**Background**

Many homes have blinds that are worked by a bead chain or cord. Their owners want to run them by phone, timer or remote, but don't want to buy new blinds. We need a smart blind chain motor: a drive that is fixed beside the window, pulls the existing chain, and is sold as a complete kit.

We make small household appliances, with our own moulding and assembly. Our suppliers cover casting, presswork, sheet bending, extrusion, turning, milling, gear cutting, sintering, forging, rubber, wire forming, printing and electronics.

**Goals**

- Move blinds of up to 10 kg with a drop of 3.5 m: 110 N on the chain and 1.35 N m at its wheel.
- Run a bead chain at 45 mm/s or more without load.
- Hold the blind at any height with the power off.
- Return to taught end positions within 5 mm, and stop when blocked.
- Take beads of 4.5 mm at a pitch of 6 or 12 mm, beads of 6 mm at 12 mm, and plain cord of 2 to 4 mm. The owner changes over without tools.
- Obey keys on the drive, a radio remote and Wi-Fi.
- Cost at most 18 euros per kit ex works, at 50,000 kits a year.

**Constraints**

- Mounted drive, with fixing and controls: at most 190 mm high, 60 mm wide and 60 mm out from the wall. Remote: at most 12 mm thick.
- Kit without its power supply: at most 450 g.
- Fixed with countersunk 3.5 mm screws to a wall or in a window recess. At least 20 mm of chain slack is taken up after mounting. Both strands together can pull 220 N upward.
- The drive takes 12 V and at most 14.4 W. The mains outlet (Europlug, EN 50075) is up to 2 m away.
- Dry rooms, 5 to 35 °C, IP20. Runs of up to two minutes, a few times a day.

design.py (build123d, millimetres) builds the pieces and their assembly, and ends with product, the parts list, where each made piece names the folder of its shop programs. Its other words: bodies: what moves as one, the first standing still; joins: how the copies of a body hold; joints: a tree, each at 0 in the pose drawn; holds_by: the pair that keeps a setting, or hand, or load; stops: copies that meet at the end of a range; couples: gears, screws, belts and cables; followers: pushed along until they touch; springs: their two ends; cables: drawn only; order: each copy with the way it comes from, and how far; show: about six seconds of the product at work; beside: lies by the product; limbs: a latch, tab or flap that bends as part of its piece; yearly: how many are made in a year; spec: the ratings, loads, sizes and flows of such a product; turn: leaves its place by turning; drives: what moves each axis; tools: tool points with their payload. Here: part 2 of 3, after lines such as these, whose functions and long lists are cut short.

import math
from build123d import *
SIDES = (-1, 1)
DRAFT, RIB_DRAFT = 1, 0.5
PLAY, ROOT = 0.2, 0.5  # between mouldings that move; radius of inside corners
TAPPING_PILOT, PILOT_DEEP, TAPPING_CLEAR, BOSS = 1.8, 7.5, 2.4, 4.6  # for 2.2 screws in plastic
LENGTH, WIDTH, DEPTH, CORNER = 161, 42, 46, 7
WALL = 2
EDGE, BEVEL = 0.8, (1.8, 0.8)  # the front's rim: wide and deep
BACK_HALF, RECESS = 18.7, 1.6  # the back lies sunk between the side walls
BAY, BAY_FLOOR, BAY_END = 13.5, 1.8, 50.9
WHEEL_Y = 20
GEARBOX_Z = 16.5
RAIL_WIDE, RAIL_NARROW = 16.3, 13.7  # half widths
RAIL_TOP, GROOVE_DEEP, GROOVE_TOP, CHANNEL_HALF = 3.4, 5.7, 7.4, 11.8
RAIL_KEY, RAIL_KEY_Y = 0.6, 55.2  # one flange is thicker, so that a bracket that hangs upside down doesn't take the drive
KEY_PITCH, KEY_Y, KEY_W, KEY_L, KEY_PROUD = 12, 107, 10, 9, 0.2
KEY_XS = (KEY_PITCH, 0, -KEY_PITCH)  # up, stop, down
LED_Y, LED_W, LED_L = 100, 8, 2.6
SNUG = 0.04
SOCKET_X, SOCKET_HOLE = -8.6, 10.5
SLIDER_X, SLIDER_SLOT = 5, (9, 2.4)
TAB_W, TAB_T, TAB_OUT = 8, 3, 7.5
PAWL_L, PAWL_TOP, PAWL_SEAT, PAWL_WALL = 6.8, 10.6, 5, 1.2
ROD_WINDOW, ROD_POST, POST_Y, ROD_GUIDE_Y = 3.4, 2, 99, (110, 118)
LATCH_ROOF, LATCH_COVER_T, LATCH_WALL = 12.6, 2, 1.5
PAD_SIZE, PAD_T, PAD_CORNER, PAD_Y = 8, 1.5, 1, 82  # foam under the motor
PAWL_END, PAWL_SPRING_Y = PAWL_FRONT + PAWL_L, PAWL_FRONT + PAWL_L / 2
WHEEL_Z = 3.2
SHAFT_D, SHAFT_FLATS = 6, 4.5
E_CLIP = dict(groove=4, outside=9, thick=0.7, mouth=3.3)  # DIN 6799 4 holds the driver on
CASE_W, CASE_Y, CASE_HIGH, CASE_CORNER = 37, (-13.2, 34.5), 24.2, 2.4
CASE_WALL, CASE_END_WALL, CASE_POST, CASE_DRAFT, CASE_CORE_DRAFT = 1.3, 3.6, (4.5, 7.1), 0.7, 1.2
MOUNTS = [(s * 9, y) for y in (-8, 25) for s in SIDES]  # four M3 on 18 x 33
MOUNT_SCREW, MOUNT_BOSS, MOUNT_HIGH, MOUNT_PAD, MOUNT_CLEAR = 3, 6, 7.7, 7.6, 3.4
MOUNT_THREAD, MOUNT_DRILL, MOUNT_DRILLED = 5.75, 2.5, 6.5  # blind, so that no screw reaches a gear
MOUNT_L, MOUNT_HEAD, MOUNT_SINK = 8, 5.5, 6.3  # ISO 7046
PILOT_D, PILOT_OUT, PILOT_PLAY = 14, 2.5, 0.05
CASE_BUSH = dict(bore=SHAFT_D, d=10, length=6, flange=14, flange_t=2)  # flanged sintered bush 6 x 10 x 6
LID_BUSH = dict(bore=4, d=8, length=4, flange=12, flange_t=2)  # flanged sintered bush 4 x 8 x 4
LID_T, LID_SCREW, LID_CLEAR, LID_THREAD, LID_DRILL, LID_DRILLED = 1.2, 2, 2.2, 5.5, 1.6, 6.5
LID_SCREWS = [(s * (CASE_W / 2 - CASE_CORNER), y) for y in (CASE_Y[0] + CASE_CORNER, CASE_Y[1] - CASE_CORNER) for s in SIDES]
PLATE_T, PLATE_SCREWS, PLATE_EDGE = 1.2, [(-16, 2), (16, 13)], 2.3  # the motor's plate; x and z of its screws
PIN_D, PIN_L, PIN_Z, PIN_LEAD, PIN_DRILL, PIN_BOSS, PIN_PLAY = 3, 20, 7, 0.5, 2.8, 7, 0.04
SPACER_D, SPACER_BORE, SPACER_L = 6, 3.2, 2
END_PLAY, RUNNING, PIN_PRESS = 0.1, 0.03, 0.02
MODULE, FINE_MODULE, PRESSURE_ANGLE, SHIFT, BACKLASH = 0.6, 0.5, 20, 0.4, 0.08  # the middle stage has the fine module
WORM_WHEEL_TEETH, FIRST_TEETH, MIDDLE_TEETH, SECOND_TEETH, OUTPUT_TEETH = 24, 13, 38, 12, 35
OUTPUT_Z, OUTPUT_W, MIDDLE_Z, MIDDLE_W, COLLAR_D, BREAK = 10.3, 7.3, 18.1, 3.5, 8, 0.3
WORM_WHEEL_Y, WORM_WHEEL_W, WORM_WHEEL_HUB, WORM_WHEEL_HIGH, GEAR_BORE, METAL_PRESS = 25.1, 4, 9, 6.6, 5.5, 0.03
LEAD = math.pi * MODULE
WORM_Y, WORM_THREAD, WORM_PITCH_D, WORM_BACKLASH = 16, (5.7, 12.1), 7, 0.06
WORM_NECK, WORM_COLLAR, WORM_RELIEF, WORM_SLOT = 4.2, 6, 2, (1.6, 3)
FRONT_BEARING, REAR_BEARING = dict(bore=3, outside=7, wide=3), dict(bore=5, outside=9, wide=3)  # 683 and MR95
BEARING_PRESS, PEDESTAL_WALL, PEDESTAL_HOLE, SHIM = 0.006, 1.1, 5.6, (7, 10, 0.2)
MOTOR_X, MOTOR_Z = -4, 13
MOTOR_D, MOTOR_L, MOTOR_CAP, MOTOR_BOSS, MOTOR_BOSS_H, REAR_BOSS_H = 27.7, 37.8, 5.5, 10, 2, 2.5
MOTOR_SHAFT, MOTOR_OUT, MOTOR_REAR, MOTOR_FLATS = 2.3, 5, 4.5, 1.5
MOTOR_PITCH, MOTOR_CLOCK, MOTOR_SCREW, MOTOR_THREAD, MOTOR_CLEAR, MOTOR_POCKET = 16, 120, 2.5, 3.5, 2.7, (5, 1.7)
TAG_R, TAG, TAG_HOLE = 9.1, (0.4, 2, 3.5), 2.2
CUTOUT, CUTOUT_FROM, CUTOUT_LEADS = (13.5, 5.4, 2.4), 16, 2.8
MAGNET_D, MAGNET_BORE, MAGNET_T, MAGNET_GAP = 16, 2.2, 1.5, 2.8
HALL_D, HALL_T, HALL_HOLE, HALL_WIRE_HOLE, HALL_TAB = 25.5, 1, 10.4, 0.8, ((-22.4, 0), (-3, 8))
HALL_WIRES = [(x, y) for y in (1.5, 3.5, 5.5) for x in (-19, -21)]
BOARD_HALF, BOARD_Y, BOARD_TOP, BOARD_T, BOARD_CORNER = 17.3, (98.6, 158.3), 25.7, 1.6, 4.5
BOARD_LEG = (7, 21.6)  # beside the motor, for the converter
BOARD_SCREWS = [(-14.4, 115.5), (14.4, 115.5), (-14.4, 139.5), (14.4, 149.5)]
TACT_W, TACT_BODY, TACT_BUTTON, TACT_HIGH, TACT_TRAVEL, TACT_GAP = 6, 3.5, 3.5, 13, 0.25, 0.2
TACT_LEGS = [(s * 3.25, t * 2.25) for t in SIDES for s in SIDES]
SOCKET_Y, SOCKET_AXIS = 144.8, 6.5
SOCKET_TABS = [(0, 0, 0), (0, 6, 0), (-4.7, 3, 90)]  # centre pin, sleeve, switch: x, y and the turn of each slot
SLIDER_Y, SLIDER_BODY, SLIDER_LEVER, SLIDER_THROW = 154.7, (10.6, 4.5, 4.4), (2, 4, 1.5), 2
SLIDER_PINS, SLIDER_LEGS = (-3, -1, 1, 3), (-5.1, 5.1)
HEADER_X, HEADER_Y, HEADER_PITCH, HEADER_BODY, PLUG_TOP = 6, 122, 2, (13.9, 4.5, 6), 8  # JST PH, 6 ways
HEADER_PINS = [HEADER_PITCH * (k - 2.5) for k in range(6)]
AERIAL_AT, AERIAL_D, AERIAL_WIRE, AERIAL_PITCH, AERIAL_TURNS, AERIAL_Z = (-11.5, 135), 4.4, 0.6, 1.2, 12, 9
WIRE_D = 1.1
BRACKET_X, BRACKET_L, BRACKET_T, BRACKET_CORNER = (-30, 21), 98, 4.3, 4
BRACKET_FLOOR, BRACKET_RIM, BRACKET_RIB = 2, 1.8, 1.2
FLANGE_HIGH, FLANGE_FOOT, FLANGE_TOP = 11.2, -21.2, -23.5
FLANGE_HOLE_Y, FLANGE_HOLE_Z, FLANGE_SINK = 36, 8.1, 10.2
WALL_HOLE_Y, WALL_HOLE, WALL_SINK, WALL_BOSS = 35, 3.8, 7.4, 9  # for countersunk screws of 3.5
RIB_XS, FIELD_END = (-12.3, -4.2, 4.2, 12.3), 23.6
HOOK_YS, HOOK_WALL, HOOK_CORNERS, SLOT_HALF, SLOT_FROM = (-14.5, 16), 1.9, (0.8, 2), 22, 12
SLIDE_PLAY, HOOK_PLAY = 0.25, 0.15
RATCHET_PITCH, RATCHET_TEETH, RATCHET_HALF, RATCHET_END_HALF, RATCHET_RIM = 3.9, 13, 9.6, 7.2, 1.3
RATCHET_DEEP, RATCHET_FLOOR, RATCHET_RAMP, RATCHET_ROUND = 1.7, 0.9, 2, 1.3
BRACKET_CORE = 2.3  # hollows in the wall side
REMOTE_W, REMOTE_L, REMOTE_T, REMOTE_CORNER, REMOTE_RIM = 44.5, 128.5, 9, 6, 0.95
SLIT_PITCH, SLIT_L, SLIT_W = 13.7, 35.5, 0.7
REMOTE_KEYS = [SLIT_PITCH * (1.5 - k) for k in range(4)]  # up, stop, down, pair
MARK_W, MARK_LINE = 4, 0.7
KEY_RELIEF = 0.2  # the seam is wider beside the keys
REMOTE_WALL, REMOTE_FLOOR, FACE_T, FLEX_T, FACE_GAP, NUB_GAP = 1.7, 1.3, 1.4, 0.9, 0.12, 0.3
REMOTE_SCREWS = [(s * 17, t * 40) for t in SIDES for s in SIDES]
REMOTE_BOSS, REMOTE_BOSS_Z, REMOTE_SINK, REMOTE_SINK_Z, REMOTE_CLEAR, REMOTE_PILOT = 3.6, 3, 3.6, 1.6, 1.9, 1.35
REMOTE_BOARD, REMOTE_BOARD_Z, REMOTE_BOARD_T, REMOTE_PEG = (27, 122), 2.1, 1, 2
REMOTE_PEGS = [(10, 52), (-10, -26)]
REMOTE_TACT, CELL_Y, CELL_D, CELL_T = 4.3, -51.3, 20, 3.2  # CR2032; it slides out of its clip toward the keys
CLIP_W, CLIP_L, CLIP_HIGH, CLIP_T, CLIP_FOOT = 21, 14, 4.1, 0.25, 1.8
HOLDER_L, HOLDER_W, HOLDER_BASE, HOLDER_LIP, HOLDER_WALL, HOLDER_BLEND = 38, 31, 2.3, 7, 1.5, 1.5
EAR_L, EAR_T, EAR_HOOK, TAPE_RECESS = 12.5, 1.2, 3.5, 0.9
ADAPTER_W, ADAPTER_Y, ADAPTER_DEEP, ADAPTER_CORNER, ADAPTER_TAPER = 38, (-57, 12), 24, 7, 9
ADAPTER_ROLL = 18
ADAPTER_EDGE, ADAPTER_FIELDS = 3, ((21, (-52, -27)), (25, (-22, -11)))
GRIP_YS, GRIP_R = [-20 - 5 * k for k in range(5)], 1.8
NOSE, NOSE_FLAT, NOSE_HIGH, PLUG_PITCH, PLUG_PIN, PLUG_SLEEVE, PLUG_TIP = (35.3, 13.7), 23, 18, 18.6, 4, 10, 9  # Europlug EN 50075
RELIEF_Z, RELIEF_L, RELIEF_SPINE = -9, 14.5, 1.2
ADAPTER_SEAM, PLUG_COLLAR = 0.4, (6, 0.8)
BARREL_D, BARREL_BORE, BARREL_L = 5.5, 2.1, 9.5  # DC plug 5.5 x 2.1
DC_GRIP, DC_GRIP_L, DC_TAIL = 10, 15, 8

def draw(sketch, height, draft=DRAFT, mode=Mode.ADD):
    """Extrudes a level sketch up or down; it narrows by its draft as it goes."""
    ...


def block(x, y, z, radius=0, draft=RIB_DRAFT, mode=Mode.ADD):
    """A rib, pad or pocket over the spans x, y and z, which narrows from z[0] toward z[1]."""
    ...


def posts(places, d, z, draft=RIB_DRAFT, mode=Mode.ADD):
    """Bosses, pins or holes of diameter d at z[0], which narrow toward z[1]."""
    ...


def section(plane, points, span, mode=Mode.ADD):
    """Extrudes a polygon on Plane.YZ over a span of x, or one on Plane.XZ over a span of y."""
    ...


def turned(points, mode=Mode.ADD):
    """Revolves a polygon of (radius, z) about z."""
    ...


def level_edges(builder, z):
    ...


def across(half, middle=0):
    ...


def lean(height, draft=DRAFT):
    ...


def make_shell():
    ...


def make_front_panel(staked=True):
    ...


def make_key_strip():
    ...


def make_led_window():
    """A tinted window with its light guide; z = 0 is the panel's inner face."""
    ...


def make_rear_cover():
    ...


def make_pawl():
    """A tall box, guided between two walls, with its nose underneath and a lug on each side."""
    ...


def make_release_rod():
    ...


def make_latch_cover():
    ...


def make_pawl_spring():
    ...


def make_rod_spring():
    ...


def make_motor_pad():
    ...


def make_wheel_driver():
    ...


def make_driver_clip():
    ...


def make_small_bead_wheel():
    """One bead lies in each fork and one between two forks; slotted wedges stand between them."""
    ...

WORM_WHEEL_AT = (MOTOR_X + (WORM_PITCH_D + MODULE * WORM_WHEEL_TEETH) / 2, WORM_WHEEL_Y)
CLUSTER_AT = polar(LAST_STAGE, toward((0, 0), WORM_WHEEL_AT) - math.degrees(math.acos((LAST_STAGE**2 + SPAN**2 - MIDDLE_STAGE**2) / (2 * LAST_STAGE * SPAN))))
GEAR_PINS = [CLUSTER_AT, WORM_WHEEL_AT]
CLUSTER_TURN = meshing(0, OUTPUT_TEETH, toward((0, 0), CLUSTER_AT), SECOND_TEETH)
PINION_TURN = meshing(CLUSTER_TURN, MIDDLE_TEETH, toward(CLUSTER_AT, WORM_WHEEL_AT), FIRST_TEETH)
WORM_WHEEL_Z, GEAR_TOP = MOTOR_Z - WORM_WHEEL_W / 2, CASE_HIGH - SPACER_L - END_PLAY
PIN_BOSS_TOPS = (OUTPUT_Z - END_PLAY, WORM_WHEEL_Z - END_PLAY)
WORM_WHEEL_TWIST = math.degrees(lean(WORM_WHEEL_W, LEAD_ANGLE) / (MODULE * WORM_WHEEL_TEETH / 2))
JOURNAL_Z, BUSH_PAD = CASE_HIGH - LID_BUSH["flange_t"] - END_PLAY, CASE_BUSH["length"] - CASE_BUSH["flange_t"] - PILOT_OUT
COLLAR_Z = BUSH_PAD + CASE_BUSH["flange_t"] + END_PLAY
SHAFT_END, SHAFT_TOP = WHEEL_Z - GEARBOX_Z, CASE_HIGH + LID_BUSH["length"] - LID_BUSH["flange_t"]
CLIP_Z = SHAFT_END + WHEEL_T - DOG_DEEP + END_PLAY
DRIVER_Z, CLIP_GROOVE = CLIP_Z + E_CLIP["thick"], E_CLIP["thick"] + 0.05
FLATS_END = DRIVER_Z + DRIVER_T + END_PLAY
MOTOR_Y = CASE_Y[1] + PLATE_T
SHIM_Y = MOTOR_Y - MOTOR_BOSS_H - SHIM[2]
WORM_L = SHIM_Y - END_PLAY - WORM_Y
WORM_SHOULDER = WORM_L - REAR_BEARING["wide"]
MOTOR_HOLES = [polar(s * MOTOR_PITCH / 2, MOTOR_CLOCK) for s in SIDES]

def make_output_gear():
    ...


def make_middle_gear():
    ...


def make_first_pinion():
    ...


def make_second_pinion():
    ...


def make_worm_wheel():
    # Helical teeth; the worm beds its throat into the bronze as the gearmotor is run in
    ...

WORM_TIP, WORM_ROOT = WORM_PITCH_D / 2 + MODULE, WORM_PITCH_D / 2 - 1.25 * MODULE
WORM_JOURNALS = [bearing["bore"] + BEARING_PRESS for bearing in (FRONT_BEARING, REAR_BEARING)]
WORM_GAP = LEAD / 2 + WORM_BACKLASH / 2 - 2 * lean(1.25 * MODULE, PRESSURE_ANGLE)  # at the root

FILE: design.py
def make_worm():
    """Single start, right-handed; the groove passes +x at z = 0."""
    mouth = WORM_GAP / 2 + lean(WORM_TIP + 0.1 - WORM_ROOT, PRESSURE_ANGLE)
    with BuildPart(mode=Mode.PRIVATE) as groove:
        with BuildLine() as path:
            Helix(LEAD, LEAD, WORM_PITCH_D / 2)
        with BuildSketch(Plane.XZ):
            Polygon((WORM_ROOT, -WORM_GAP / 2), (WORM_TIP + 0.1, -mouth), (WORM_TIP + 0.1, mouth), (WORM_ROOT, WORM_GAP / 2), align=None)
        sweep(path=path.line, is_frenet=True)
    start, end = WORM_THREAD
    front, rear, neck, step = WORM_JOURNALS[0] / 2, WORM_JOURNALS[1] / 2, WORM_NECK / 2, FRONT_BEARING["wide"]
    with BuildPart() as worm:
        turned([(0, start), (WORM_TIP - 0.5, start), (WORM_TIP, start + 0.5), (WORM_TIP, end), (0, end)])
        for k in range(math.floor(start / LEAD) - 1, math.ceil(end / LEAD) + 1):
            with Locations((0, 0, k * LEAD)):
                add(groove.part, mode=Mode.SUBTRACT)
        turned([(0, 0), (front - BREAK, 0), (front, BREAK), (front, step), (neck, step), (neck, start), (0, start)])
        turned([(0, end), (WORM_ROOT - 0.05, end), (WORM_ROOT - 0.05, end + WORM_RELIEF), (WORM_COLLAR / 2, end + WORM_RELIEF), (WORM_COLLAR / 2, WORM_SHOULDER),
                (rear, WORM_SHOULDER), (rear, WORM_L - BREAK), (rear - BREAK, WORM_L), (0, WORM_L)])
        block(across(WORM_SLOT[0] / 2), across(WORM_TIP), (WORM_L, WORM_L - WORM_SLOT[1]), draft=0, mode=Mode.SUBTRACT)  # takes the flats of the motor's shaft
    return worm.part


def make_inner_ring(bore, outside, wide):
    return make_bush(bore, bore + 1.3, (0, wide), 0.1)


def make_outer_ring(bore, outside, wide):
    """With the balls and shields."""
    return make_bush(bore + 1.65, outside, (0, wide), 0.1)


def make_shim():
    with BuildPart() as shim:
        posts([(0, 0)], SHIM[1], (0, SHIM[2]), 0)
        Hole(SHIM[0] / 2)
    return shim.part


def make_output_shaft():
    r, seat, journal, edge, groove = (SHAFT_D - RUNNING) / 2, SHAFT_D / 2, (LID_BUSH["bore"] - RUNNING) / 2, BREAK, E_CLIP["groove"] / 2
    with BuildPart() as shaft:
        turned([(0, SHAFT_END), (r - edge, SHAFT_END), (r, SHAFT_END + edge), (r, DRIVER_Z - CLIP_GROOVE), (groove, DRIVER_Z - CLIP_GROOVE), (groove, DRIVER_Z), (r, DRIVER_Z),
                (r, COLLAR_Z), (COLLAR_D / 2, COLLAR_Z), (COLLAR_D / 2, OUTPUT_Z), (seat, OUTPUT_Z),
                (seat, JOURNAL_Z - edge), (seat - edge, JOURNAL_Z), (journal, JOURNAL_Z), (journal, SHAFT_TOP - edge), (journal - edge, SHAFT_TOP), (0, SHAFT_TOP)])
        for s in SIDES:  # the flats for the driver
            block((s * (SHAFT_FLATS - RUNNING) / 2, s * SHAFT_D), across(SHAFT_D), (SHAFT_END, FLATS_END), draft=0, mode=Mode.SUBTRACT)
    return shaft.part


CASE_END = Plane((0, CASE_Y[1], 0), x_dir=(1, 0, 0), z_dir=(0, -1, 0))  # its x and y are the case's x and z
PEDESTAL_Y = across(FRONT_BEARING["wide"] / 2 + 0.5, WORM_Y + FRONT_BEARING["wide"] / 2 - 0.5)
PILOT_SEAT = CASE_Y[1] - SHIM_Y + BREAK


def end_holes(machined):
    """What is cored or cut from the motor's end: the worm's bearing seats, the motor's pilot, pockets for its screws' heads, and the plate's threads."""
    front, rear, pilot, wall = FRONT_BEARING["outside"] / 2, REAR_BEARING["outside"] / 2, (MOTOR_BOSS + PILOT_PLAY) / 2, CASE_END_WALL + 1
    floor, mouth, back = CASE_Y[1] - WORM_Y, CASE_Y[1] - PEDESTAL_Y[1], CASE_Y[1] - PEDESTAL_Y[0] + 0.5
    with BuildPart(mode=Mode.PRIVATE) as holes:
        posts(MOTOR_HOLES, MOTOR_POCKET[0] + 0.2, (0, MOTOR_POCKET[1]), 3)
        if machined:
            turned([(0, 0), (pilot + BREAK, 0), (pilot, BREAK), (pilot, PILOT_SEAT), (rear, PILOT_SEAT), (rear, wall), (front + 0.5, wall), (front + 0.5, mouth - 0.2), (front, mouth + BREAK),
                    (front, floor), (PEDESTAL_HOLE / 2, floor), (PEDESTAL_HOLE / 2, back), (0, back)])
            for d, deep in ((LID_SCREW, LID_THREAD), (LID_DRILL, LID_DRILLED)):
                posts([(x - MOTOR_X, z - MOTOR_Z) for x, z in PLATE_SCREWS], d, (0, deep), 0)
        else:
            posts([(0, 0)], 2 * rear - 0.4, (0, wall), 2)
    return CASE_END.location * Pos(MOTOR_X, MOTOR_Z) * holes.part


def make_gear_case(machined=True):
    inner, room_end, pedestal = CASE_W / 2 - CASE_WALL, CASE_Y[1] - CASE_END_WALL, FRONT_BEARING["outside"] / 2 + PEDESTAL_WALL
    with BuildPart() as case:
        block(across(CASE_W / 2), (CASE_Y[0], CASE_Y[1] + 2 * CASE_CORNER), (CASE_HIGH, 0), CASE_CORNER, CASE_DRAFT)
        split(bisect_by=CASE_END)  # the motor's end is square to the worm
        with BuildSketch(Plane.XY.offset(CASE_HIGH)) as room:
            with Locations((0, room_end)):
                Rectangle(2 * inner, room_end - CASE_Y[0] - CASE_WALL, align=(Align.CENTER, Align.MAX))
            for x, side in ((CASE_POST[0] - CASE_W / 2, Align.MAX), (WORM_WHEEL_AT[0], Align.MIN)):  # corner posts for the plate's screws
                with Locations((x, CASE_Y[1])):
                    Rectangle(CASE_W, CASE_POST[1], align=(side, Align.MAX), mode=Mode.SUBTRACT)
            with Locations(*LID_SCREWS):
                Circle(CASE_CORNER - 0.2, mode=Mode.SUBTRACT)
            with Locations(WORM_WHEEL_AT):
                Circle(MODULE * (WORM_WHEEL_TEETH / 2 + 2))
            fillet(room.vertices(), 1)
        draw(room.sketch, CASE_WALL - CASE_HIGH, CASE_CORE_DRAFT, Mode.SUBTRACT)

        # bosses, the pedestal of the worm's front bearing, and the ribs that tie them to the walls
        posts(MOUNTS, MOUNT_BOSS, (CASE_WALL, MOUNT_HIGH), 2.5)
        for at, top in zip(GEAR_PINS, PIN_BOSS_TOPS):
            posts([at], PIN_BOSS, (CASE_WALL, top), 2.5)
        flare = lean(MOTOR_Z - CASE_WALL, 1.5)
        block(across(pedestal + flare, MOTOR_X), (PEDESTAL_Y[0] - flare, PEDESTAL_Y[1] + flare), (CASE_WALL, MOTOR_Z + pedestal), 0.8, 1.5)
        for x, y, top in (((-inner - 0.2, MOTOR_X - pedestal + 0.5), across(0.9, sum(PEDESTAL_Y) / 2), MOTOR_Z),
                          ((CLUSTER_AT[0] + 2, inner + 0.2), across(0.9, CLUSTER_AT[1]), MOUNT_HIGH),
                          (across(0.9, CLUSTER_AT[0]), (CLUSTER_AT[1] + 2, WORM_WHEEL_Y - 2), MOUNT_HIGH + 1),
                          *[(across(MOUNT_BOSS / 2 - 0.6, x), (CASE_Y[0] + CASE_WALL - 0.2, y), MOUNT_HIGH - 0.5) for x, y in MOUNTS[:2]]):
            block(x, y, (CASE_WALL, top), draft=1.5)
        fillet(level_edges(case, CASE_WALL), 0.4)
        block(across(pedestal - CASE_WALL, MOTOR_X), across(1, sum(PEDESTAL_Y) / 2), (0, MOUNT_DRILLED), 0.7, 2.5, Mode.SUBTRACT)
        posts([CLUSTER_AT], PIN_BOSS - 2.5 * CASE_WALL, (0, MOUNT_THREAD), 2.5, Mode.SUBTRACT)
        posts([(0, 0)], CASE_BUSH["flange"] + 1, (CASE_WALL, BUSH_PAD), 0)
        posts([(0, 0)], PILOT_D, (0, -PILOT_OUT), 1.5)
        fillet(level_edges(case, 0).filter_by(GeomType.CIRCLE).filter_by(lambda e: abs(e.radius - PILOT_D / 2) < 0.001), BREAK)
        add(end_holes(machined), mode=Mode.SUBTRACT)
        if machined:
            posts([(0, 0)], CASE_BUSH["d"], (BUSH_PAD, -PILOT_OUT), 0, Mode.SUBTRACT)
            posts([(0, 0)], CASE_BUSH["d"] + 1, (BUSH_PAD, BUSH_PAD - 0.5), 45, Mode.SUBTRACT)
            for at, top in zip(GEAR_PINS, PIN_BOSS_TOPS):  # each pin is pressed down to the floor of its seat
                posts([at], PIN_DRILL, (top, PIN_Z), 0, Mode.SUBTRACT)
                posts([at], PIN_D - PIN_PRESS, (top, PIN_Z + PIN_LEAD), 0, Mode.SUBTRACT)
                posts([at], PIN_D + 2 * BREAK, (top, top - 2 * BREAK), 45, Mode.SUBTRACT)
            for places, d, z in ((MOUNTS, MOUNT_SCREW, (0, MOUNT_THREAD)), (MOUNTS, MOUNT_DRILL, (0, MOUNT_DRILLED)),
                                 (LID_SCREWS, LID_SCREW, (CASE_HIGH, CASE_HIGH - LID_THREAD)), (LID_SCREWS, LID_DRILL, (CASE_HIGH, CASE_HIGH - LID_DRILLED))):
                posts(places, d, z, 0, Mode.SUBTRACT)
        else:  # cored holes
            posts([(0, 0)], CASE_BUSH["d"] - 0.4, (BUSH_PAD, -PILOT_OUT), 2, Mode.SUBTRACT)
            posts(MOUNTS, MOUNT_DRILL - 0.2, (0, MOUNT_THREAD), 2.5, Mode.SUBTRACT)
    return case.part


def make_gear_lid():
    with BuildPart() as lid:
        block(across(CASE_W / 2), CASE_Y, (0, LID_T), CASE_CORNER, 0)
        Hole(LID_BUSH["d"] / 2)
        with Locations(*GEAR_PINS):
            Hole((PIN_D + PIN_PLAY) / 2)
        with Locations(*LID_SCREWS):
            Hole(LID_CLEAR / 2)
    return lid.part


PLATE_HOLES = [(x - MOTOR_X, z - MOTOR_Z) for x, z in PLATE_SCREWS]
PLATE_X, PLATE_Y = (PLATE_HOLES[0][0] - PLATE_EDGE, PLATE_HOLES[1][0] + PLATE_EDGE), (PLATE_HOLES[0][1] - PLATE_EDGE, CASE_HIGH - MOTOR_Z)


def make_motor_plate():
    """About the motor's axis. It is screwed to the motor first and then to the case from outside, so the case needs no opening for a key."""
    with BuildPart() as plate:
        block(PLATE_X, PLATE_Y, (0, PLATE_T), PLATE_EDGE, 0)
        Hole((MOTOR_BOSS + PLAY) / 2)
        for places, d in ((MOTOR_HOLES, MOTOR_CLEAR), (PLATE_HOLES, LID_CLEAR)):
            with Locations(*places):
                Hole(d / 2)
    return plate.part


def make_bush(bore, d, z, edge):
    with BuildPart() as bush:
        posts([(0, 0)], d, z, 0)
        Hole(bore / 2)
        chamfer(bush.edges().filter_by(GeomType.CIRCLE), edge)
    return bush.part


def make_spacer():
    return make_bush(SPACER_BORE, SPACER_D, (0, SPACER_L), 0.2)


def make_ring_magnet():
    return make_bush(MAGNET_BORE, MAGNET_D, (0, MAGNET_T), 0.2)


def make_flanged_bush(bore, d, length, flange, flange_t):
    """The flange stands on z = 0."""
    with BuildPart() as bush:
        posts([(0, 0)], flange, (0, flange_t), 0)
        posts([(0, 0)], d + METAL_PRESS, (0, flange_t - length), 0)
        Hole(bore / 2)
        rims = bush.edges().filter_by(GeomType.CIRCLE).group_by(Axis.Z)
        chamfer(rims[0] + rims[-1], 0.2)
    return bush.part


def make_gear_pin():
    with BuildPart() as pin:
        posts([(0, 0)], PIN_D, (0, PIN_L), 0)
        chamfer(pin.edges().filter_by(GeomType.CIRCLE), PIN_LEAD)
    return pin.part


def make_motor():
    """The front face lies on z = 0, the can at -z."""
    with BuildPart() as motor:
        posts([(0, 0)], MOTOR_D, (0, MOTOR_CAP - MOTOR_L), 0)
        fillet(motor.edges().group_by(Axis.Z)[-1], 1.2)
        posts([(0, 0)], MOTOR_D - 1, (MOTOR_CAP - MOTOR_L, -MOTOR_L), 0)
        posts([(0, 0)], MOTOR_BOSS, (0, MOTOR_BOSS_H), 0)
        chamfer(motor.edges().group_by(Axis.Z)[-1], 0.2)
        posts([(0, 0)], MOTOR_BOSS, (-MOTOR_L, -MOTOR_L - REAR_BOSS_H), 0)
        for s in SIDES:
            block(across(TAG[0] / 2, s * TAG_R), across(TAG[1] / 2), (-MOTOR_L, -MOTOR_L - TAG[2]), draft=0)
        Hole(MOTOR_SHAFT / 2 + 0.02)
        posts(MOTOR_HOLES, MOTOR_SCREW, (0, -MOTOR_THREAD), 0, Mode.SUBTRACT)
    return motor.part


def make_motor_shaft():
    with BuildPart() as shaft:
        posts([(0, 0)], MOTOR_SHAFT, (MOTOR_OUT, -MOTOR_L - MOTOR_REAR), 0)
        for s in SIDES:
            block((s * MOTOR_FLATS / 2, s * MOTOR_SHAFT), across(MOTOR_SHAFT), (MOTOR_BOSS_H, MOTOR_OUT), draft=0, mode=Mode.SUBTRACT)
        ends = shaft.edges().group_by(Axis.Z)
        chamfer(ends[0] + ends[-1], BREAK)
    return shaft.part


CUTOUT_X = MOTOR_D / 2 + CUTOUT[2] / 2
CUTOUT_HOLES = [(-CUTOUT_X, s * CUTOUT_LEADS / 2) for s in SIDES]


def make_thermal_cutout():
    """About the motor's axis; it is bedded on the can in heat-conducting glue, which is drawn with it."""
    long, wide, thick = CUTOUT
    with BuildPart() as cutout:
        block((0, MOTOR_D / 2 + thick), across(wide / 2), (-CUTOUT_FROM, -CUTOUT_FROM - long), ROOT, 0)
        posts([(0, 0)], MOTOR_D, (0, -MOTOR_L), 0, Mode.SUBTRACT)
    return cutout.part


def make_hall_board():
    (left, right), (low, high) = HALL_TAB
    with BuildPart() as board:
        with BuildSketch():
            Circle(HALL_D / 2)
            with Locations((left, low)):
                RectangleRounded(right - left, high - low, 1, align=Align.MIN)
            Circle(HALL_HOLE / 2, mode=Mode.SUBTRACT)
            with Locations(*[(s * TAG_R, 0) for s in SIDES]):
                Circle(TAG_HOLE / 2, mode=Mode.SUBTRACT)
            with Locations(*HALL_WIRES, *CUTOUT_HOLES):
                Circle(HALL_WIRE_HOLE / 2, mode=Mode.SUBTRACT)
        extrude(amount=HALL_T)
    return board.part


def make_main_board():
    with BuildPart() as board:
        with BuildSketch() as outline:
            with Locations((0, sum(BOARD_Y) / 2)):
                Rectangle(2 * BOARD_HALF, BOARD_Y[1] - BOARD_Y[0])
            with Locations((BOARD_HALF, BOARD_Y[0])):
                Rectangle(*BOARD_LEG, align=Align.MAX)
            fillet(outline.vertices().group_by(Axis.Y)[-1], BOARD_CORNER)
            fillet(outline.vertices().filter_by(lambda v: v.Y < LED_Y and (v.X < BOARD_HALF - 1 or v.Y < BOARD_Y[0] - 1)), 1)
            for places, d in ((BOARD_SCREWS, TAPPING_CLEAR), ([(x + u, KEY_Y + v) for x in KEY_XS for u, v in TACT_LEGS], 1.1), ([AERIAL_AT], 0.9),
                              ([(SLIDER_X + x, SLIDER_Y) for x in SLIDER_PINS], 0.9), ([(SLIDER_X + x, SLIDER_Y) for x in SLIDER_LEGS], 1.5),
                              ([(HEADER_X + x, HEADER_Y) for x in HEADER_PINS], 0.75)):
                with Locations(*places):
                    Circle(d / 2, mode=Mode.SUBTRACT)
            for x, y, turn in SOCKET_TABS:
                with Locations((SOCKET_X + x, SOCKET_Y + y)):
                    SlotOverall(3, 1, rotation=turn, mode=Mode.SUBTRACT)
        extrude(amount=BOARD_T)
    return board.part


def make_tact_switch(through_hole=True):
    with BuildPart() as switch:
        block(across(TACT_W / 2), across(TACT_W / 2), (0, TACT_BODY), draft=0)
        posts([(0, 0)], TACT_BUTTON + 0.2, (TACT_BODY, TACT_BODY - 1.3), 0, Mode.SUBTRACT)
        for x, y in TACT_LEGS:
            s = math.copysign(1, x)
            if through_hole:
                block(across(0.15, x), across(0.35, y), (1.3, -3.5), draft=0)
                block((s * 2.7, x), across(0.35, y), (1, 1.3), draft=0)
            else:
                block((s * 2.7, s * 4.5), across(0.35, y), (0, 0.3), draft=0)
    return switch.part


def make_tact_button(high=TACT_HIGH):
    with BuildPart() as button:
        posts([(0, 0)], TACT_BUTTON, (TACT_BODY - 0.8, high), 0)
        chamfer(button.edges().group_by(Axis.Z)[-1], 0.15)
    return button.part


def make_dc_socket():
    """Barrel socket 5.5 x 2.1; the plug enters from +y."""
    wide, high, front, deep = 9, 11, 13.7, 9.5
    with BuildPart() as socket:
        block(across(wide / 2), (front - 3.5, front), (0, high), draft=0)
        block(across(wide / 2), (-0.8, front), (0, SOCKET_AXIS), draft=0)
        with BuildSketch(Plane.XZ.offset(-front)):
            with Locations((0, SOCKET_AXIS)):
                Circle(4)
        extrude(amount=front + 0.8)
        with BuildSketch(Plane.XZ.offset(-front)):
            with Locations((0, SOCKET_AXIS)):
                Circle(3.2)
                Circle(1, mode=Mode.SUBTRACT)
        extrude(amount=deep, mode=Mode.SUBTRACT)
        for x, y, turn in SOCKET_TABS:
            with Locations((x, y, 0)):
                Box(2.4, 0.5, 7, rotation=(0, 0, turn))
    return socket.part


def make_slide_switch():
    """Three positions; the lever lies level with the board and points to +y."""
    long, deep, high = SLIDER_BODY
    with BuildPart() as switch:
        block(across(long / 2), across(deep / 2), (0, high), draft=0)
        block(across(SLIDER_LEVER[0] / 2 + SLIDER_THROW + 0.1), (deep / 2 - 1, deep / 2), across(SLIDER_LEVER[2] / 2 + 0.1, high / 2), draft=0, mode=Mode.SUBTRACT)
        for x in SLIDER_PINS:
            block(across(0.3, x), across(0.2), (0, -3.2), draft=0)
        for x in SLIDER_LEGS:
            block(across(0.15, x), across(0.55), (0, -3), draft=0)
    return switch.part


def make_slide_lever():
    wide, out, thick = SLIDER_LEVER
    with BuildPart() as lever:
        block(across(wide / 2), (SLIDER_BODY[1] / 2 - 0.95, SLIDER_BODY[1] / 2 + out), across(thick / 2, SLIDER_BODY[2] / 2), draft=0)
    return lever.part


def make_header():
    long, wide, high = HEADER_BODY
    with BuildPart() as header:
        block(across(long / 2), across(wide / 2), (0, high), draft=0)
        block(across(long / 2 - 0.5), across(wide / 2 - 0.5), (high, 1.5), draft=0, mode=Mode.SUBTRACT)
        block(across(long / 2 - 2.5), (0, wide), (high, 2.5), draft=0, mode=Mode.SUBTRACT)  # keyway
        for x in HEADER_PINS:
            block(across(0.25, x), across(0.25), (high - 0.5, -3.4), draft=0)
    return header.part


def make_harness_plug():
    long, wide, high = HEADER_BODY
    with BuildPart() as plug:
        block(across(long / 2 - 0.5 + SNUG / 2), across(wide / 2 - 0.5), (1.5, high + 0.2), draft=0)
        block(across(long / 2), across(wide / 2), (high + 0.2, PLUG_TOP), draft=0)
        block(across(long / 2 - 2.7), (0, wide / 2), (2.7, PLUG_TOP), draft=0)  # key
        for x in HEADER_PINS:
            block(across(0.25, x), across(0.25), (1.5, high), draft=0, mode=Mode.SUBTRACT)
        posts([(x, 0) for x in HEADER_PINS], WIRE_D + 0.3, (PLUG_TOP, PLUG_TOP - 1), 0, Mode.SUBTRACT)
    return plug.part


def make_aerial():
    """A coil for 433 MHz that lies over the board along -y, on one leg."""
    with BuildPart() as aerial:
        with BuildLine() as path:
            Helix(AERIAL_PITCH, AERIAL_PITCH * AERIAL_TURNS, AERIAL_D / 2, center=(0, 0, AERIAL_Z), direction=(0, -1, 0))
        with BuildSketch(Plane(path.line @ 0, z_dir=path.line % 0)):
            Circle(AERIAL_WIRE / 2 - 0.02)
        sweep(path=path.line, is_frenet=True)
        posts([(0, 0)], AERIAL_WIRE + 0.1, (AERIAL_Z + 0.5, -3), 0)
    return aerial.part


def make_screw(d, length, head, high, point=0.0, socket=0.0):
    """A pan head with a cross recess, or a button head with a hexagon socket."""
    with BuildPart() as screw:
        tip, (rim, crown) = point or d / 8, (high / 4, head / 4) if socket else (high / 2, 0.3 * head)
        turned([(0, -length), (d / 10 if point else d / 2 - tip, -length), (d / 2, tip - length), (d / 2, 0), (head / 2, 0), (head / 2, rim), (crown, high), (0, high)])
        with BuildSketch(Plane.XY.offset(high)):
            if socket:
                RegularPolygon(socket / 2, 6, major_radius=False)
            else:
                Rectangle(head / 2, d / 5)
                Rectangle(d / 5, head / 2)
        extrude(amount=-high / 2, mode=Mode.SUBTRACT)
    return screw.part


def make_mount_screw():
    """ISO 7046 M3 x 8; z = 0 is the top of its head."""
    with BuildPart() as screw:
        r, head, sink = MOUNT_SCREW / 2, MOUNT_HEAD / 2, MOUNT_SINK / 2
        turned([(0, -MOUNT_L), (r - BREAK, -MOUNT_L), (r, BREAK - MOUNT_L), (r, r - sink), (head, head - sink), (head, 0), (0, 0)])
        with BuildSketch():
            Rectangle(3, 0.7)
            Rectangle(0.7, 3)
        extrude(amount=-1.1, mode=Mode.SUBTRACT)
    return screw.part


RATCHET_TOP = BRACKET_T + RECESS - 0.1
HOOK_IN, HOOK_TOP = RAIL_WIDE + SLIDE_PLAY, BRACKET_T + GROOVE_DEEP - PLAY
HOOK_UNDERS = [BRACKET_T + RAIL_TOP + key + HOOK_PLAY for key in (RAIL_KEY, 0)]  # only the hook by the flange takes the rail's thicker edge
SINK_DEEP = (WALL_SINK - WALL_HOLE) / 2


def make_bracket():
    """Its upper end is at +y."""
    left, right = BRACKET_X
    end = BRACKET_L / 2
    with BuildPart() as bracket:
        block(BRACKET_X, across(end), (0, FLANGE_HIGH), draft=DRAFT)
        section(Plane.XZ, [(FLANGE_FOOT, BRACKET_T), (WIDTH, BRACKET_T), (WIDTH, FLANGE_HIGH), (FLANGE_TOP, FLANGE_HIGH)], across(BRACKET_L), Mode.SUBTRACT)
        for x, radius in ((right, BRACKET_CORNER), (left, BRACKET_CORNER / 2)):
            fillet(bracket.edges().filter_by(lambda e: abs(e.center().X - x) < 1 and abs((e % 0.5).Z) > 0.99), radius)

        # pockets between the ribs at both ends
        with BuildSketch(Plane.XY.offset(BRACKET_T)) as pockets:
            with Locations(((FLANGE_FOOT + 0.5 + right - BRACKET_RIM) / 2, 0)):
                RectangleRounded(right - BRACKET_RIM - FLANGE_FOOT - 0.5, BRACKET_L - 2 * BRACKET_RIM, BRACKET_CORNER - BRACKET_RIM)
            Rectangle(2 * WIDTH, 2 * FIELD_END, mode=Mode.SUBTRACT)
            RectangleRounded(2 * (RATCHET_END_HALF + RATCHET_RIM), RATCHET_TEETH * RATCHET_PITCH + RATCHET_RIM, RATCHET_ROUND + RATCHET_RIM, mode=Mode.SUBTRACT)
            with Locations(*[(x, 0) for x in RIB_XS]):
                Rectangle(BRACKET_RIB, BRACKET_L, mode=Mode.SUBTRACT)
            with Locations(*[(0, s * WALL_HOLE_Y) for s in SIDES]):
                Rectangle(2 * WIDTH, BRACKET_RIB, mode=Mode.SUBTRACT)
                Circle(WALL_BOSS / 2, mode=Mode.SUBTRACT)
        extrude(amount=BRACKET_FLOOR - BRACKET_T, mode=Mode.SUBTRACT)
        with Locations(*[(0, s * WALL_HOLE_Y, BRACKET_T) for s in SIDES]):
            CounterSinkHole(WALL_HOLE / 2, WALL_SINK / 2, counter_sink_angle=90)

        # the ratchet: each groove is steep toward the top, where it holds the pawl against the chain
        with BuildSketch(Plane.XY.offset(BRACKET_T)):
            RectangleRounded(2 * (RATCHET_HALF + RATCHET_RIM), (RATCHET_TEETH - 2) * RATCHET_PITCH + RATCHET_RIM, 1)
            RectangleRounded(2 * (RATCHET_END_HALF + RATCHET_RIM), RATCHET_TEETH * RATCHET_PITCH + RATCHET_RIM, RATCHET_ROUND + RATCHET_RIM)
        extrude(amount=RATCHET_TOP - BRACKET_T)
        for k in range(RATCHET_TEETH):
            y = (k - RATCHET_TEETH // 2) * RATCHET_PITCH + (RATCHET_FLOOR + RATCHET_RAMP) / 2
            floor = RATCHET_TOP - RATCHET_DEEP
            groove, last = (y - RATCHET_FLOOR - RATCHET_RAMP, y), k in (0, RATCHET_TEETH - 1)
            with BuildPart(mode=Mode.SUBTRACT):
                section(Plane.YZ, [(y, RATCHET_TOP), (y, floor), (y - RATCHET_FLOOR, floor), (groove[0], RATCHET_TOP)], across(RATCHET_HALF))
                block(across(RATCHET_END_HALF if last else RATCHET_HALF), groove, (floor, RATCHET_TOP), RATCHET_ROUND if last else ROOT, 0, Mode.INTERSECT)

        # the two hooked rails, each over a window
        for s, under in zip(SIDES, HOOK_UNDERS):
            out, tip = HOOK_IN + HOOK_WALL, RAIL_NARROW + SLIDE_PLAY
            with BuildPart():
                section(Plane.XZ, [(s * x, z) for x, z in [(HOOK_IN + 0.05, BRACKET_T), (out, BRACKET_T), (out - 0.1, HOOK_TOP - 0.5), (out - 0.6, HOOK_TOP), (0, HOOK_TOP), (0, under), (HOOK_IN, under)]], across(end))
                with BuildSketch(Plane.XY.offset(BRACKET_T)) as lip:
                    with Locations((s * (tip - 0.06 + WIDTH / 2), sum(HOOK_YS) / 2)):
                        Rectangle(WIDTH, HOOK_YS[1] - HOOK_YS[0])
                    for y, radius in zip(HOOK_YS, HOOK_CORNERS):
                        fillet(lip.vertices().sort_by_distance((0, y, 0))[0], radius)
                draw(lip.sketch, HOOK_TOP - BRACKET_T, mode=Mode.INTERSECT)
                section(Plane.YZ, [(HOOK_YS[1], under), (HOOK_YS[1], under + 0.4), (HOOK_YS[1] - 2, under)], across(HOOK_IN), Mode.SUBTRACT)  # lead-in
            block((s * (SLOT_FROM - 0.05), s * (HOOK_IN + 0.09)), across(SLOT_HALF), (0, BRACKET_T), mode=Mode.SUBTRACT)

        # the flange takes two screws when the bracket is fixed in a window recess
        for s in SIDES:
            add(flange_hole(s), mode=Mode.SUBTRACT)
        flange_core, beside = (left + BRACKET_FLOOR, FLANGE_TOP - BRACKET_FLOOR + 0.5), FLANGE_SINK / 2 + 1
        for y in (across(FLANGE_HOLE_Y - beside), *[(s * (FLANGE_HOLE_Y + beside), s * (end - BRACKET_FLOOR)) for s in SIDES]):
            block(flange_core, y, (0, FLANGE_HIGH - BRACKET_FLOOR), 0.8, DRAFT, Mode.SUBTRACT)
        for s in SIDES:
            block(flange_core, across(beside - 1.5, s * FLANGE_HOLE_Y), (0, BRACKET_CORE), 0.8, DRAFT, Mode.SUBTRACT)
        block(across(RATCHET_HALF), across(SLOT_HALF), (0, BRACKET_CORE), 1, DRAFT, Mode.SUBTRACT)
        block((FLANGE_TOP + 0.3, -HOOK_IN - HOOK_WALL - 0.5), across(SLOT_HALF), (0, BRACKET_CORE), 0.8, DRAFT, Mode.SUBTRACT)
    return bracket.part


def flange_hole(side):
    """A countersunk hole, deep in a funnel that breaks out through the flange's top."""
    through, r = FLANGE_TOP - BRACKET_X[0], WALL_HOLE / 2
    with BuildPart(mode=Mode.PRIVATE) as hole:
        seat = BRACKET_FLOOR - through
        turned([(0, -through), (r, -through), (r + 0.05, seat), (WALL_SINK / 2, seat + SINK_DEEP), (FLANGE_SINK / 2, 0), (FLANGE_SINK / 2 + 0.1, BRACKET_T), (0, BRACKET_T)])
        split(bisect_by=Plane((0, BRACKET_T - FLANGE_HOLE_Z, 0), z_dir=(0, 1, 0)))
    return Plane((FLANGE_TOP, side * FLANGE_HOLE_Y, FLANGE_HOLE_Z), x_dir=(0, 1, 0), z_dir=(1, 0, 0)).location * hole.part


def remote_outline(inset, z):
    with BuildSketch(Plane.XY.offset(z)) as outline:
        RectangleRounded(REMOTE_W - 2 * inset, REMOTE_L - 2 * inset, REMOTE_CORNER - inset)
    return outline.sketch


REMOTE_FACE_Z, REMOTE_BOARD_TOP = REMOTE_T - FACE_T, REMOTE_BOARD_Z + REMOTE_BOARD_T


def make_remote_back():
    with BuildPart() as back:
        draw(remote_outline(0, REMOTE_T), -REMOTE_T)
        fillet(back.faces().sort_by(Axis.Z)[0].edges(), EDGE)
        draw(remote_outline(REMOTE_WALL, REMOTE_T), REMOTE_FLOOR - REMOTE_T, mode=Mode.SUBTRACT)
        fillet(level_edges(back, REMOTE_FLOOR), ROOT)
        extrude(remote_outline(REMOTE_RIM, REMOTE_T), -FACE_T, mode=Mode.SUBTRACT)
        posts(REMOTE_SCREWS, REMOTE_SINK + 2 * FACE_T, (REMOTE_FLOOR, REMOTE_BOSS_Z), 0)
        posts(REMOTE_SCREWS, REMOTE_SINK, (0, REMOTE_SINK_Z), 0, Mode.SUBTRACT)
        posts(REMOTE_SCREWS, REMOTE_CLEAR, (0, REMOTE_BOSS_Z), 0, Mode.SUBTRACT)
        with BuildSketch(Plane.XY.offset(REMOTE_FLOOR)):  # ribs carry the board, one under each key
            with Locations(*[(x, 0) for x, _ in REMOTE_PEGS]):
                Rectangle(1, REMOTE_BOARD[1])
            with Locations(*[(0, y) for y in (*REMOTE_KEYS, CELL_Y)]):
                Rectangle(2 * REMOTE_PEGS[0][0], 1)
            with Locations(*REMOTE_PEGS):
                Circle(REMOTE_BOSS / 2)
        extrude(amount=REMOTE_BOARD_Z - REMOTE_FLOOR)
        posts(REMOTE_PEGS, REMOTE_PEG, (REMOTE_BOARD_Z, REMOTE_BOARD_TOP - 0.1), 3)
    return back.part

def make_remote_face():
    """Five slits part four keys, which are thinned so that they give."""
    with BuildPart() as face:
        extrude(remote_outline(REMOTE_RIM + FACE_GAP, REMOTE_FACE_Z), FACE_T)
        chamfer(face.faces().sort_by(Axis.Z)[-1].edges(), 0.3)
        block(across(SLIT_L / 2), across(2 * SLIT_PITCH), (REMOTE_FACE_Z, REMOTE_T - FLEX_T), draft=0, mode=Mode.SUBTRACT)
        with BuildSketch(Plane.XY.offset(REMOTE_T)):
            with GridLocations(0, SLIT_PITCH, 1, 5):
                Rectangle(SLIT_L, SLIT_W)
            with GridLocations(REMOTE_W, 0, 2, 1):
                Rectangle(2 * (REMOTE_RIM + FACE_GAP + KEY_RELIEF), 4 * SLIT_PITCH)
        extrude(amount=-FACE_T, mode=Mode.SUBTRACT)
        with BuildSketch(Plane.XY.offset(REMOTE_T)):  # up, stop and down, engraved
            w, t = MARK_W / 2, MARK_LINE
            for y, way in ((REMOTE_KEYS[0], 0), (REMOTE_KEYS[2], 180)):
                with Locations((0, y)):
                    Polygon((-w, -t), (0, t), (w, -t), (w, 0.2), (0, 2 * t + 0.2), (-w, 0.2), rotation=way, align=Align.CENTER)
            with Locations((0, REMOTE_KEYS[1])):
                Rectangle(MARK_W, MARK_LINE)
        extrude(amount=-0.15, mode=Mode.SUBTRACT)
        posts([(0, y) for y in REMOTE_KEYS], 2.5, (REMOTE_T - FLEX_T, REMOTE_BOARD_TOP + REMOTE_TACT + NUB_GAP), 0)
        posts(REMOTE_SCREWS, REMOTE_BOSS + 0.1, (REMOTE_FACE_Z, REMOTE_BOSS_Z))
        posts(REMOTE_PEGS[:1], REMOTE_BOSS, (REMOTE_FACE_Z, REMOTE_BOARD_TOP))  # holds the board down
        block(across(CLIP_W / 2), across(0.5, CELL_Y + CELL_D / 2 + 1), (REMOTE_FACE_Z, REMOTE_BOARD_TOP))  # so does a rib, which keeps the cell in its clip
        posts(REMOTE_SCREWS + REMOTE_PEGS[:1], REMOTE_PILOT, (REMOTE_BOSS_Z, REMOTE_FACE_Z - 0.1), mode=Mode.SUBTRACT)
    return face.part


def make_remote_board():
    with BuildPart() as board:
        with BuildSketch():
            RectangleRounded(*REMOTE_BOARD, 2)
            with Locations(*REMOTE_PEGS):
                Circle((REMOTE_PEG + PLAY) / 2, mode=Mode.SUBTRACT)
        extrude(amount=REMOTE_BOARD_T)
    return board.part


def make_coin_cell():
    """CR2032, with the minus pole at z = 0."""
    with BuildPart() as cell:
        turned([(0, 0), (8.8, 0), (8.8, 0.3), (CELL_D / 2 - 0.3, 0.3), (CELL_D / 2, 0.6), (CELL_D / 2, CELL_T - 0.3), (CELL_D / 2 - 0.3, CELL_T), (0, CELL_T)])
    return cell.part


def make_cell_clip():
    w, t = CLIP_W / 2, CLIP_T
    half = [(w + CLIP_FOOT, 0), (w + CLIP_FOOT, t), (w, t), (w, CLIP_HIGH), (w / 2, CLIP_HIGH), (2, CELL_T - 0.2 + t)]
    under = [(2, CELL_T - 0.2), (w / 2, CLIP_HIGH - t), (w - t, CLIP_HIGH - t), (w - t, 0)]
    with BuildPart() as clip:  # its dished middle presses on the plus pole
        section(Plane.XZ, half + [(-x, z) for x, z in half[::-1] + under[::-1]] + under, across(CLIP_L / 2))
    return clip.part


def make_remote_holder():
    """The remote slides in along +x, under the ears, until it stands on the lip."""
    span, under = REMOTE_W / 2 + PLAY, HOLDER_BASE + REMOTE_T + PLAY
    with BuildPart() as holder:
        block((0, EAR_L), across(span + EAR_T + lean(under)), (0, under + EAR_T), draft=DRAFT)
        fillet(holder.edges().filter_by(Axis.X).group_by(Axis.Z)[-1], EAR_T)
        for x, flare in ((0, lean(EAR_L, RIB_DRAFT)), (EAR_L, 0)):
            with BuildSketch(Plane.YZ.offset(x)):
                with Locations((0, HOLDER_BASE)):
                    Rectangle(2 * (span + flare), under + flare - HOLDER_BASE, align=(Align.CENTER, Align.MIN))
        loft(mode=Mode.SUBTRACT)
        block(across(HOLDER_L), across(span + EAR_T - EAR_HOOK), (under, under + EAR_T), draft=0, mode=Mode.SUBTRACT)
        block((EAR_L - 1, HOLDER_L), across(HOLDER_W / 2), (0, HOLDER_BASE), draft=0)
        fillet([holder.edges().filter_by(lambda e: abs((e % 0.5).Z) > 0.99).sort_by_distance((EAR_L, s * HOLDER_W / 2, HOLDER_BASE / 2))[0] for s in SIDES], HOLDER_BLEND)
        block((HOLDER_L - HOLDER_WALL, HOLDER_L), across(HOLDER_W / 2), (HOLDER_BASE, HOLDER_LIP), draft=DRAFT)
        block((0, HOLDER_L), across(HOLDER_W / 2 - HOLDER_WALL), (0, TAPE_RECESS), draft=0, mode=Mode.SUBTRACT)
    return holder.part


def make_adapter():
    half, end = ADAPTER_W / 2, ADAPTER_Y[0]
    with BuildPart() as case:
        block(across(half), ADAPTER_Y, (0, -ADAPTER_DEEP), ADAPTER_CORNER, ADAPTER_TAPER)
        fillet(case.faces().sort_by(Axis.Z)[-1].edges(), ADAPTER_EDGE)
        for s in SIDES:
            section(Plane.XZ, [(0, -ADAPTER_DEEP), (s * half, -ADAPTER_DEEP), (s * half, lean(half, ADAPTER_ROLL) - ADAPTER_DEEP)], ADAPTER_Y, Mode.SUBTRACT)
            for y in GRIP_YS:  # flutes for the fingers
                with BuildLine(Plane.XZ.offset(-y)) as flute:
                    FilletPolyline((s * 11, 2), (s * (half + 1), 0.4), (s * (half + 1 - lean(ADAPTER_DEEP, ADAPTER_TAPER)), -ADAPTER_DEEP), radius=ADAPTER_EDGE)
                with BuildSketch(Plane(flute.line @ 0, z_dir=flute.line % 0)):
                    Circle(GRIP_R)
                sweep(path=flute.line, mode=Mode.SUBTRACT)
        with BuildPart(mode=Mode.SUBTRACT):  # the seam between its two shells
            seam, inset = across(ADAPTER_SEAM / 2, RELIEF_Z), lean(-RELIEF_Z, ADAPTER_TAPER) + ADAPTER_SEAM
            block(across(half), ADAPTER_Y, seam, draft=0)
            block(across(half - inset), (end + inset, ADAPTER_Y[1] - inset), seam, ADAPTER_CORNER - inset, 0, Mode.SUBTRACT)
        for wide, y in ADAPTER_FIELDS:  # for the rating plate and the batch label
            block(across(wide / 2), y, (0, -0.3), 1.5, 0, Mode.SUBTRACT)
        block(across(half - 3), (end + 4, ADAPTER_Y[1] - 3), (-2.5, 7 - ADAPTER_DEEP), ADAPTER_CORNER - 3, ADAPTER_TAPER, Mode.SUBTRACT)  # the room for its circuit
        with BuildSketch() as nose:
            w, t = NOSE[0] / 2 + 0.6, NOSE[1] / 2
            Polygon((w, 0), (NOSE_FLAT / 2, t), (-NOSE_FLAT / 2, t), (-w, 0), (-NOSE_FLAT / 2, -t), (NOSE_FLAT / 2, -t), align=None)
            fillet(nose.vertices(), 2)
        extrude(amount=NOSE_HIGH)
        pins = [(s * PLUG_PITCH / 2, 0) for s in SIDES]
        posts(pins, PLUG_COLLAR[0] + 1, (NOSE_HIGH, NOSE_HIGH - PLUG_COLLAR[1]), 0, Mode.SUBTRACT)  # each pin stands on a collar, flush in a well
        posts(pins, PLUG_COLLAR[0], (NOSE_HIGH - PLUG_COLLAR[1], NOSE_HIGH), 20)
        posts(pins, PLUG_PIN - 0.2, (NOSE_HIGH, NOSE_HIGH + PLUG_SLEEVE), 0)
        block(across(6.5), (end - 2, end + 4), across(4.5, RELIEF_Z), draft=0)
        with Locations(Location((0, end, RELIEF_Z), (90, 0, 0))):  # the lead's ribbed bend relief
            Cone(3, 2.3, RELIEF_L, align=(Align.CENTER, Align.CENTER, Align.MIN))
            for k in range(5):
                with Locations((0, 0, 3.6 + 2.6 * k)):
                    Cylinder(4.2 - 0.2 * k, 1.6)
            for turn in (0, 90):  # four spines tie the ribs
                Wedge(8.4, RELIEF_L, RELIEF_SPINE, 0.9, 0, 7.5, RELIEF_SPINE, rotation=(90, turn, 0), align=(Align.CENTER, Align.MIN, Align.CENTER))
    return case.part


def make_adapter_pin():
    with BuildPart() as pin:
        posts([(0, 0)], PLUG_PIN, (0, PLUG_TIP), 0)
        fillet(pin.edges().group_by(Axis.Z)[-1], 1.7)
    return pin.part


def make_dc_plug():
    """The lead enters at z = 0."""
    with BuildPart() as plug:
        turned([(0, 0), (2.6, 0), (3.8, DC_TAIL), (DC_GRIP / 2 - 0.6, DC_TAIL + 1), (DC_GRIP / 2, DC_TAIL + DC_GRIP_L - 0.8), (DC_GRIP / 2 - 0.8, DC_TAIL + DC_GRIP_L), (0, DC_TAIL + DC_GRIP_L)])
        with BuildPart(mode=Mode.SUBTRACT):  # slits between four spines let its tail bend
            for z in (2, 4, 6):
                turned([(2.3, z), (DC_GRIP, z), (DC_GRIP, z + 0.7), (2.3, z + 0.7)])
            for turn in (0, 90):
                Box(3 * DC_GRIP, RELIEF_SPINE, 2 * DC_TAIL, rotation=(0, 0, turn), mode=Mode.SUBTRACT)
    return plug.part


def make_dc_barrel():
    return make_bush(BARREL_BORE, BARREL_D, (0, BARREL_L), 0.3)


# Where things lie
GEARBOX = Location((0, WHEEL_Y, GEARBOX_Z))
MOTOR_AT = Vector(MOTOR_X, WHEEL_Y + MOTOR_Y, GEARBOX_Z + MOTOR_Z)
MOTOR = Location(MOTOR_AT, (90, 0, 0))
HALL = Plane(MOTOR_AT + Vector(0, MOTOR_L, 0), x_dir=(-1, 0, 0), z_dir=(0, 1, 0)).location
WORM, WORM_TURN = Location((MOTOR_X, WHEEL_Y + WORM_Y, MOTOR_AT.Z), (-90, 0, 0)), 360 * (WORM_WHEEL_Y - WORM_Y) / LEAD % 360
BOARD = Location((0, 0, BOARD_TOP))
ROD_SEAT = Location((0, POST_Y + ROD_POST, RAIL_TOP + TAB_T / 2 + 0.05), (-90, 0, 0))
BRACKET = Location((127.3, 88, 0), (0, 0, -3.3))
REMOTE = Location((58.2, 81.6, 0), (0, 0, -1.5))
HOLDER = Location((100, -4.3, 0), (0, 0, -4))
ADAPTER = Location((-5.2, -30.5, ADAPTER_DEEP * math.cos(math.radians(ADAPTER_ROLL))), (0, 0, 4)) * Rot(0, ADAPTER_ROLL, 0)
DC_PLUG_WAY = (0.46, 0.88, 0.1)
DC_PLUG = Plane((45, -57.5, 24), z_dir=DC_PLUG_WAY).location
LEAD_IN = [(4, -109, 9), (14, -103, 5), (17, -91, 3), (16, -78, 3), (14, -62, 4), (14, -50, 9), (20, -43, 16), (31, -45, 20)]
LEAD_OUT = [(40, -67, 22)]
HANK_AT, HANK_R, HANK_TILT, TIE_R = (32, -58, 11.5), 10, 31, 10
HANK_LOOPS = [  # where each loop ends, and the row and layer in which it leaves the waist
    (55, -92, 0, 2), (28, -19, -2, -0.5), (56, -107, 2, 0.5), (32, -17, -1, -1.5), (52, -107, 1, 1.5), (35, -17, -1, -0.5),
    (48, -108, 1, 0.5), (38, -19, -2, -1.5), (44, -104, 2, 1.5), (41, -18, 0, -2), (41, -107, 0, 1), (44, -22, 0, -1),
    (37, -106, -1, 1.5), (48, -25, 2, -1.5), (34, -104, -2, 1.5), (52, -30, 1, -1.5), (31, -103, -1, 0.5), (54, -35, 1, -0.5),
    (29, -101, -2, 0.5), (62, -49, 2, -0.5), (27, -96, 0, -0.1)]

if __name__ == "__main__":
    led_window, gear_pin, spacer, mount_screw, adapter_pin = make_led_window(), make_gear_pin(), make_spacer(), make_mount_screw(), make_adapter_pin()
    tact_switch, tact_button = make_tact_switch(), make_tact_button()
    remote_switch, remote_button = make_tact_switch(False), make_tact_button(REMOTE_TACT)
    motor_screw, lid_screw = make_screw(MOTOR_SCREW, 4, 4.7, 1.4, socket=1.5), make_screw(LID_SCREW, 6, 4, 1.6)
    tapping_screw, remote_screw = make_screw(2.2, 8, 4.2, 1.8, point=1.8), make_screw(1.7, 5, 3.2, 1.4, point=1.4)
    assembly = Compound(children=[
        Location() * make_shell(),  # Shell-1
        Location() * make_front_panel(),  # Front panel-1
        Location() * make_key_strip(),  # Key strip-1
        *[Location((x, LED_Y, DEPTH - WALL)) * led_window for x in KEY_XS],  # LED window
        Location() * make_rear_cover(),  # Rear cover-1
        Location() * make_pawl(),  # Pawl-1
        Location() * make_release_rod(),  # Release rod-1
        Location() * make_latch_cover(),  # Latch cover-1
        Location((0, PAWL_SPRING_Y, PAWL_SEAT)) * make_pawl_spring(),  # Pawl spring-1
        ROD_SEAT * make_rod_spring(),  # Rod spring-1
        Location((MOTOR_X, PAD_Y, LATCH_ROOF + LATCH_COVER_T)) * make_motor_pad(),  # Motor pad-1
        GEARBOX * make_gear_case(),  # Gear case-1
        GEARBOX * Pos(0, 0, CASE_HIGH) * make_gear_lid(),  # Gear lid-1
        GEARBOX * Pos(0, 0, BUSH_PAD) * make_flanged_bush(**CASE_BUSH),  # Case bush-1
        GEARBOX * Location((0, 0, CASE_HIGH), (180, 0, 0)) * make_flanged_bush(**LID_BUSH),  # Lid bush-1
        *[GEARBOX * Pos(x, y, PIN_Z) * gear_pin for x, y in GEAR_PINS],  # Gear pin
        *[GEARBOX * Pos(x, y, GEAR_TOP) * spacer for x, y in GEAR_PINS],  # Spacer
        GEARBOX * make_output_shaft(),  # Output shaft-1
        GEARBOX * Pos(0, 0, OUTPUT_Z) * make_output_gear(),  # Output gear-1
        GEARBOX * Location((*CLUSTER_AT, MIDDLE_Z), (0, 0, CLUSTER_TURN)) * make_middle_gear(),  # Middle gear-1
        GEARBOX * Location((*CLUSTER_AT, OUTPUT_Z), (0, 0, CLUSTER_TURN)) * make_second_pinion(),  # Second pinion-1
        GEARBOX * Location((*WORM_WHEEL_AT, GEAR_TOP), (0, 0, PINION_TURN)) * Rot(180, 0, 0) * make_first_pinion(),  # First pinion-1
        GEARBOX * Location((*WORM_WHEEL_AT, WORM_WHEEL_Z), (0, 0, -WORM_WHEEL_TWIST / 2)) * make_worm_wheel(),  # Worm wheel-1
        WORM * Rot(0, 0, -WORM_TURN) * make_worm(),  # Worm-1
        WORM * make_inner_ring(**FRONT_BEARING),  # Front inner ring-1
        WORM * make_outer_ring(**FRONT_BEARING),  # Front outer ring-1
        WORM * Pos(0, 0, WORM_SHOULDER) * make_inner_ring(**REAR_BEARING),  # Rear inner ring-1
        WORM * Pos(0, 0, WORM_SHOULDER) * make_outer_ring(**REAR_BEARING),  # Rear outer ring-1
        WORM * Pos(0, 0, SHIM_Y - WORM_Y) * make_shim(),  # Shim-1
        MOTOR * make_motor(),  # Motor-1
        MOTOR * Rot(0, 0, WORM_TURN) * make_motor_shaft(),  # Motor shaft-1
        MOTOR * make_motor_plate(),  # Motor plate-1
        MOTOR * make_thermal_cutout(),  # Thermal cut-out-1
        HALL * make_hall_board(),  # Hall board-1
        HALL * Pos(0, 0, MAGNET_GAP) * make_ring_magnet(),  # Ring magnet-1
        *[MOTOR * Pos(x, y, PLATE_T) * motor_screw for x, y in MOTOR_HOLES],  # Motor screw
        *[GEARBOX * Pos(x, y, CASE_HIGH + LID_T) * lid_screw for x, y in LID_SCREWS],  # Case screw
        *[MOTOR * Location((x, y, 0), (180, 0, 0)) * lid_screw for x, y in PLATE_HOLES],  # Case screw
        *[Location((x, WHEEL_Y + y, BAY), (180, 0, 0)) * mount_screw for x, y in MOUNTS],  # Mount screw
        GEARBOX * Pos(0, 0, DRIVER_Z) * make_wheel_driver(),  # Wheel driver-1
        GEARBOX * Pos(0, 0, CLIP_Z) * make_driver_clip(),  # Driver clip-1
        Location((0, WHEEL_Y, WHEEL_Z)) * make_small_bead_wheel(),  # Small bead wheel-1
        BOARD * Pos(0, 0, -BOARD_T) * make_main_board(),  # Main board-1
        *[BOARD * Pos(x, KEY_Y) * tact_switch for x in KEY_XS],  # Key switch
        *[BOARD * Pos(x, KEY_Y) * tact_button for x in KEY_XS],  # Key plunger
